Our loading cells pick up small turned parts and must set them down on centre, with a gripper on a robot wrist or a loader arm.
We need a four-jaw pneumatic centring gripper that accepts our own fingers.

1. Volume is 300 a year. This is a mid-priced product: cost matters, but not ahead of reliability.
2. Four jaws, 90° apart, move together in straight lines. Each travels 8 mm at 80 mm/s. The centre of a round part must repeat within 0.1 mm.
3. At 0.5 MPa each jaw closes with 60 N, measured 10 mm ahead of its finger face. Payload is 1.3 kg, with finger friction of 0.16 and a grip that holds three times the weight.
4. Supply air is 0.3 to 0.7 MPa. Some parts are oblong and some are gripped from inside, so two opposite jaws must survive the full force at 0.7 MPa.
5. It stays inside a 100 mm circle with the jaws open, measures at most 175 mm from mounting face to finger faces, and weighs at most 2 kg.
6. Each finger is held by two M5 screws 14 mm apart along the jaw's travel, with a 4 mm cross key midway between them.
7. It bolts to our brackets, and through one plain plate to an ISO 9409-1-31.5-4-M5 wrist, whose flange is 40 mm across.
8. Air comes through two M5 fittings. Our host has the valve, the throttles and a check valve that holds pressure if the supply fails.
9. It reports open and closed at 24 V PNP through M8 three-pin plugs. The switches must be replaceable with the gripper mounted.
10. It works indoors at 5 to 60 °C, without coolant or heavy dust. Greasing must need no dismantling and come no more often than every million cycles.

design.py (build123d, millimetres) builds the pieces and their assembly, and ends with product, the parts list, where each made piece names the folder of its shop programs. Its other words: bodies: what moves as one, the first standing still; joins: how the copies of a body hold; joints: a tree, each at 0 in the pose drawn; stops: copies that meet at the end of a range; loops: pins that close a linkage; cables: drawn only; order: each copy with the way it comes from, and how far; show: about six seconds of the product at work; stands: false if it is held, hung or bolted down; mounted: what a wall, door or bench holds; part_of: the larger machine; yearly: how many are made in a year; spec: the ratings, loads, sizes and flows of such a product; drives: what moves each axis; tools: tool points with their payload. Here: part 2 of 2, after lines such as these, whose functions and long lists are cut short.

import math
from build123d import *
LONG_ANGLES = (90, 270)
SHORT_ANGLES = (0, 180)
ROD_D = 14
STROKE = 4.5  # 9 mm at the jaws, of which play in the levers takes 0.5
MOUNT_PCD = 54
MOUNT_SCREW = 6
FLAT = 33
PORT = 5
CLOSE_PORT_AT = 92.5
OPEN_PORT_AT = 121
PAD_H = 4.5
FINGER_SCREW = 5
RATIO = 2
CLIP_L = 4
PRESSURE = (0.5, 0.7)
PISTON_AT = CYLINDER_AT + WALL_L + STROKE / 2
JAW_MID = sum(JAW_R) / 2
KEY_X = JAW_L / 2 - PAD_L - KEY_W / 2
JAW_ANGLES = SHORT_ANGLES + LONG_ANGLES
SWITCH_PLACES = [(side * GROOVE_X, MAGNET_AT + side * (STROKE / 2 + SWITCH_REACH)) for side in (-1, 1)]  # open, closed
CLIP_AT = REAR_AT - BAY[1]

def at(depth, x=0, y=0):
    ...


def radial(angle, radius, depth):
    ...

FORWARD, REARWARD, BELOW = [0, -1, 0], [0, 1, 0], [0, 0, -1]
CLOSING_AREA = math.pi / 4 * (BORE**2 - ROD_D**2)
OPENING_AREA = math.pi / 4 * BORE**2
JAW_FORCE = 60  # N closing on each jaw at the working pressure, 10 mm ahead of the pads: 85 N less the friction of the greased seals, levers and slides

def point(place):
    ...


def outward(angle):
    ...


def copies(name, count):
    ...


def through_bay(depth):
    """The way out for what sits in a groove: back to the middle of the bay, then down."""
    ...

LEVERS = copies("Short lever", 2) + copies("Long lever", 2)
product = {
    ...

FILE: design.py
    # Grease at assembly: lithium grease NLGI 2 on the O-rings, the bore and the rod; the same with EP additive and MoS2 on the spool's collar
    # and grooves, the levers' tips, bores and sides, and in the T-slots, whose reliefs store it. The bush is soaked in oil.
    # Grease again every million cycles, through the four lever slots, the centre opening and the open ends of the T-slots.
    # The piston and rod seals then get a few drops of oil through the ends of both air tubes.
    "order": [
        {"put": ["Cylinder-1"]},
        {"put": ["Rod seal-1"], "from": FORWARD, "travel": 25},
        {"put": ["Rod bush-1", "Dowel-2"], "from": FORWARD, "travel": 20},  # the bush on a 14 m5 sizing mandrel
        {"put": ["Dowel-3"], "from": REARWARD, "travel": 12},
        {"group": "rod", "steps": [
            {"put": ["Piston rod-1"]},
            {"put": ["Drive spool-1"], "from": FORWARD, "travel": 10},
            {"put": ["Spool screw-1"], "from": FORWARD, "travel": 60},  # 6 N m
        ]},
        {"put": ["@rod"], "from": FORWARD, "travel": 35},
        {"group": "piston", "steps": [
            {"put": ["Piston-1"]},
            {"put": ["Piston seal-1"], "from": REARWARD, "travel": 10},
            {"put": ["Piston gasket-1"], "from": FORWARD, "travel": 10},
            {"put": ["Ring magnet-1"], "from": FORWARD, "travel": 10},
        ]},
        {"put": ["@piston"], "from": REARWARD, "travel": 30},
        {"put": ["Piston screw-1"], "from": REARWARD, "travel": 35},  # 5 N m, against a key in the spool screw
        {"put": ["Lever housing-1"], "from": FORWARD, "travel": 60},
        {"group": "cover", "steps": [
            {"put": ["Rear cover-1"]},
            {"put": ["Cover seal-1"], "from": FORWARD, "travel": 10},
        ]},
        {"put": ["@cover"], "from": REARWARD, "travel": 15},
        {"put": copies("Body screw", 4), "from": REARWARD, "travel": 95},  # 4 N m
        *[{"put": [lever], "from": outward(angle), "travel": 40} for lever, angle in zip(LEVERS, JAW_ANGLES)],
        *[{"put": [screw], "from": outward(angle + 90), "travel": 50} for screw, angle in zip(copies("Shoulder screw", 2), LONG_ANGLES)],  # 0.8 N m: they carry shear only
        *[{"put": [pin], "from": outward(angle + 90), "travel": 45} for pin, angle in zip(copies("Pivot pin", 2), SHORT_ANGLES)],
        {"put": ["Dowel-1"], "from": FORWARD, "travel": 12},
        {"group": "head", "steps": [
            {"put": ["Guide head-1"]},
            *[{"put": [jaw], "from": outward(angle), "travel": 35} for jaw, angle in zip(copies("Jaw", 4), JAW_ANGLES)],
        ]},
        {"put": ["@head"], "from": FORWARD, "travel": 25},
        {"put": copies("Head screw", 4), "from": FORWARD, "travel": 30},  # 4 N m
        *[{"put": [f"{name}-{k + 1}"], "from": outward(angle + turn), "travel": travel}  # 0.5 N m, once the head ties the cheeks together
          for k, angle in enumerate(SHORT_ANGLES) for name, turn, travel in (("Pin set screw", 90, 15), ("Drift hole screw", -90, 30))],
        *[{"put": [switch], "path": through_bay(depth)} for switch, (_, depth) in zip(copies("Magnetic switch", 2), SWITCH_PLACES)],
        {"put": copies("Switch screw", 2), "from": BELOW, "travel": 8},
        {"put": copies("Lead clip", 2), "path": through_bay(CLIP_AT - CLIP_L / 2)},
        {"put": copies("Switch plug", 2) + copies("Plug ring", 2), "from": REARWARD, "travel": 10},  # they come on the switches' leads
        {"put": ["Type label-1"], "from": [0, 0, 1], "travel": 10},
    ],
    "show": [
        {"move": {"piston": STROKE / 2}, "seconds": 0.8},
        {"move": {"piston": -STROKE / 2}, "seconds": 1.4},
        {"move": {"piston": STROKE / 2}, "seconds": 1.4},
        {"move": {"piston": -STROKE / 2}, "seconds": 1.4},
        {"move": {"piston": 0}, "seconds": 1},
    ],
    "stands": False,
    "mounted": ["Rear cover-1"],  # on the host's bracket or plate, which is not sold with the gripper
    "part_of": "robot arm",
    "spec": {
        "grams": 1800,
        "volts": 24,
        "mates": [["Rear cover-1", f"PCD {MOUNT_PCD}"], ["Rear cover-1", f"M{MOUNT_SCREW}"], ["Jaw-1", f"M{FINGER_SCREW}"], ["Cylinder-1", f"M{PORT}"], ["Rear cover-1", f"M{PORT}"]],
        "work": [{"drive": "piston", "by": "fluid", "out": "top jaw", "travel": STROKE * RATIO, "newtons": JAW_FORCE, "rated": round(CLOSING_AREA * PRESSURE[0])}],
        "loads": [
            {"in": "Cylinder-1", "bar": 10 * PRESSURE[1]},
            # On oblong work one pair of jaws takes all the piston's force
            *[{"on": jaw, "newtons": round(OPENING_AREA * PRESSURE[1] / RATIO / 2), "way": outward(angle), "at": point(radial(angle, JAW_MID + KEY_X, -PAD_H))}
              for jaw, angle in zip(copies("Jaw", 4), JAW_ANGLES)],
        ],
        "flows": [
            {"of": "air", "bar": 10 * PRESSURE[1], "in": point(at(CLOSE_PORT_AT, 0, 1 - FLAT)), "out": point(at(PISTON_AT - 1, 0, -ROD_D)), "bore": 2},
            {"of": "air", "bar": 10 * PRESSURE[1], "in": point(at(OPEN_PORT_AT, 0, 1 - FLAT)), "out": point(at(OPEN_PORT_AT)), "bore": 2},
        ],
    },
}
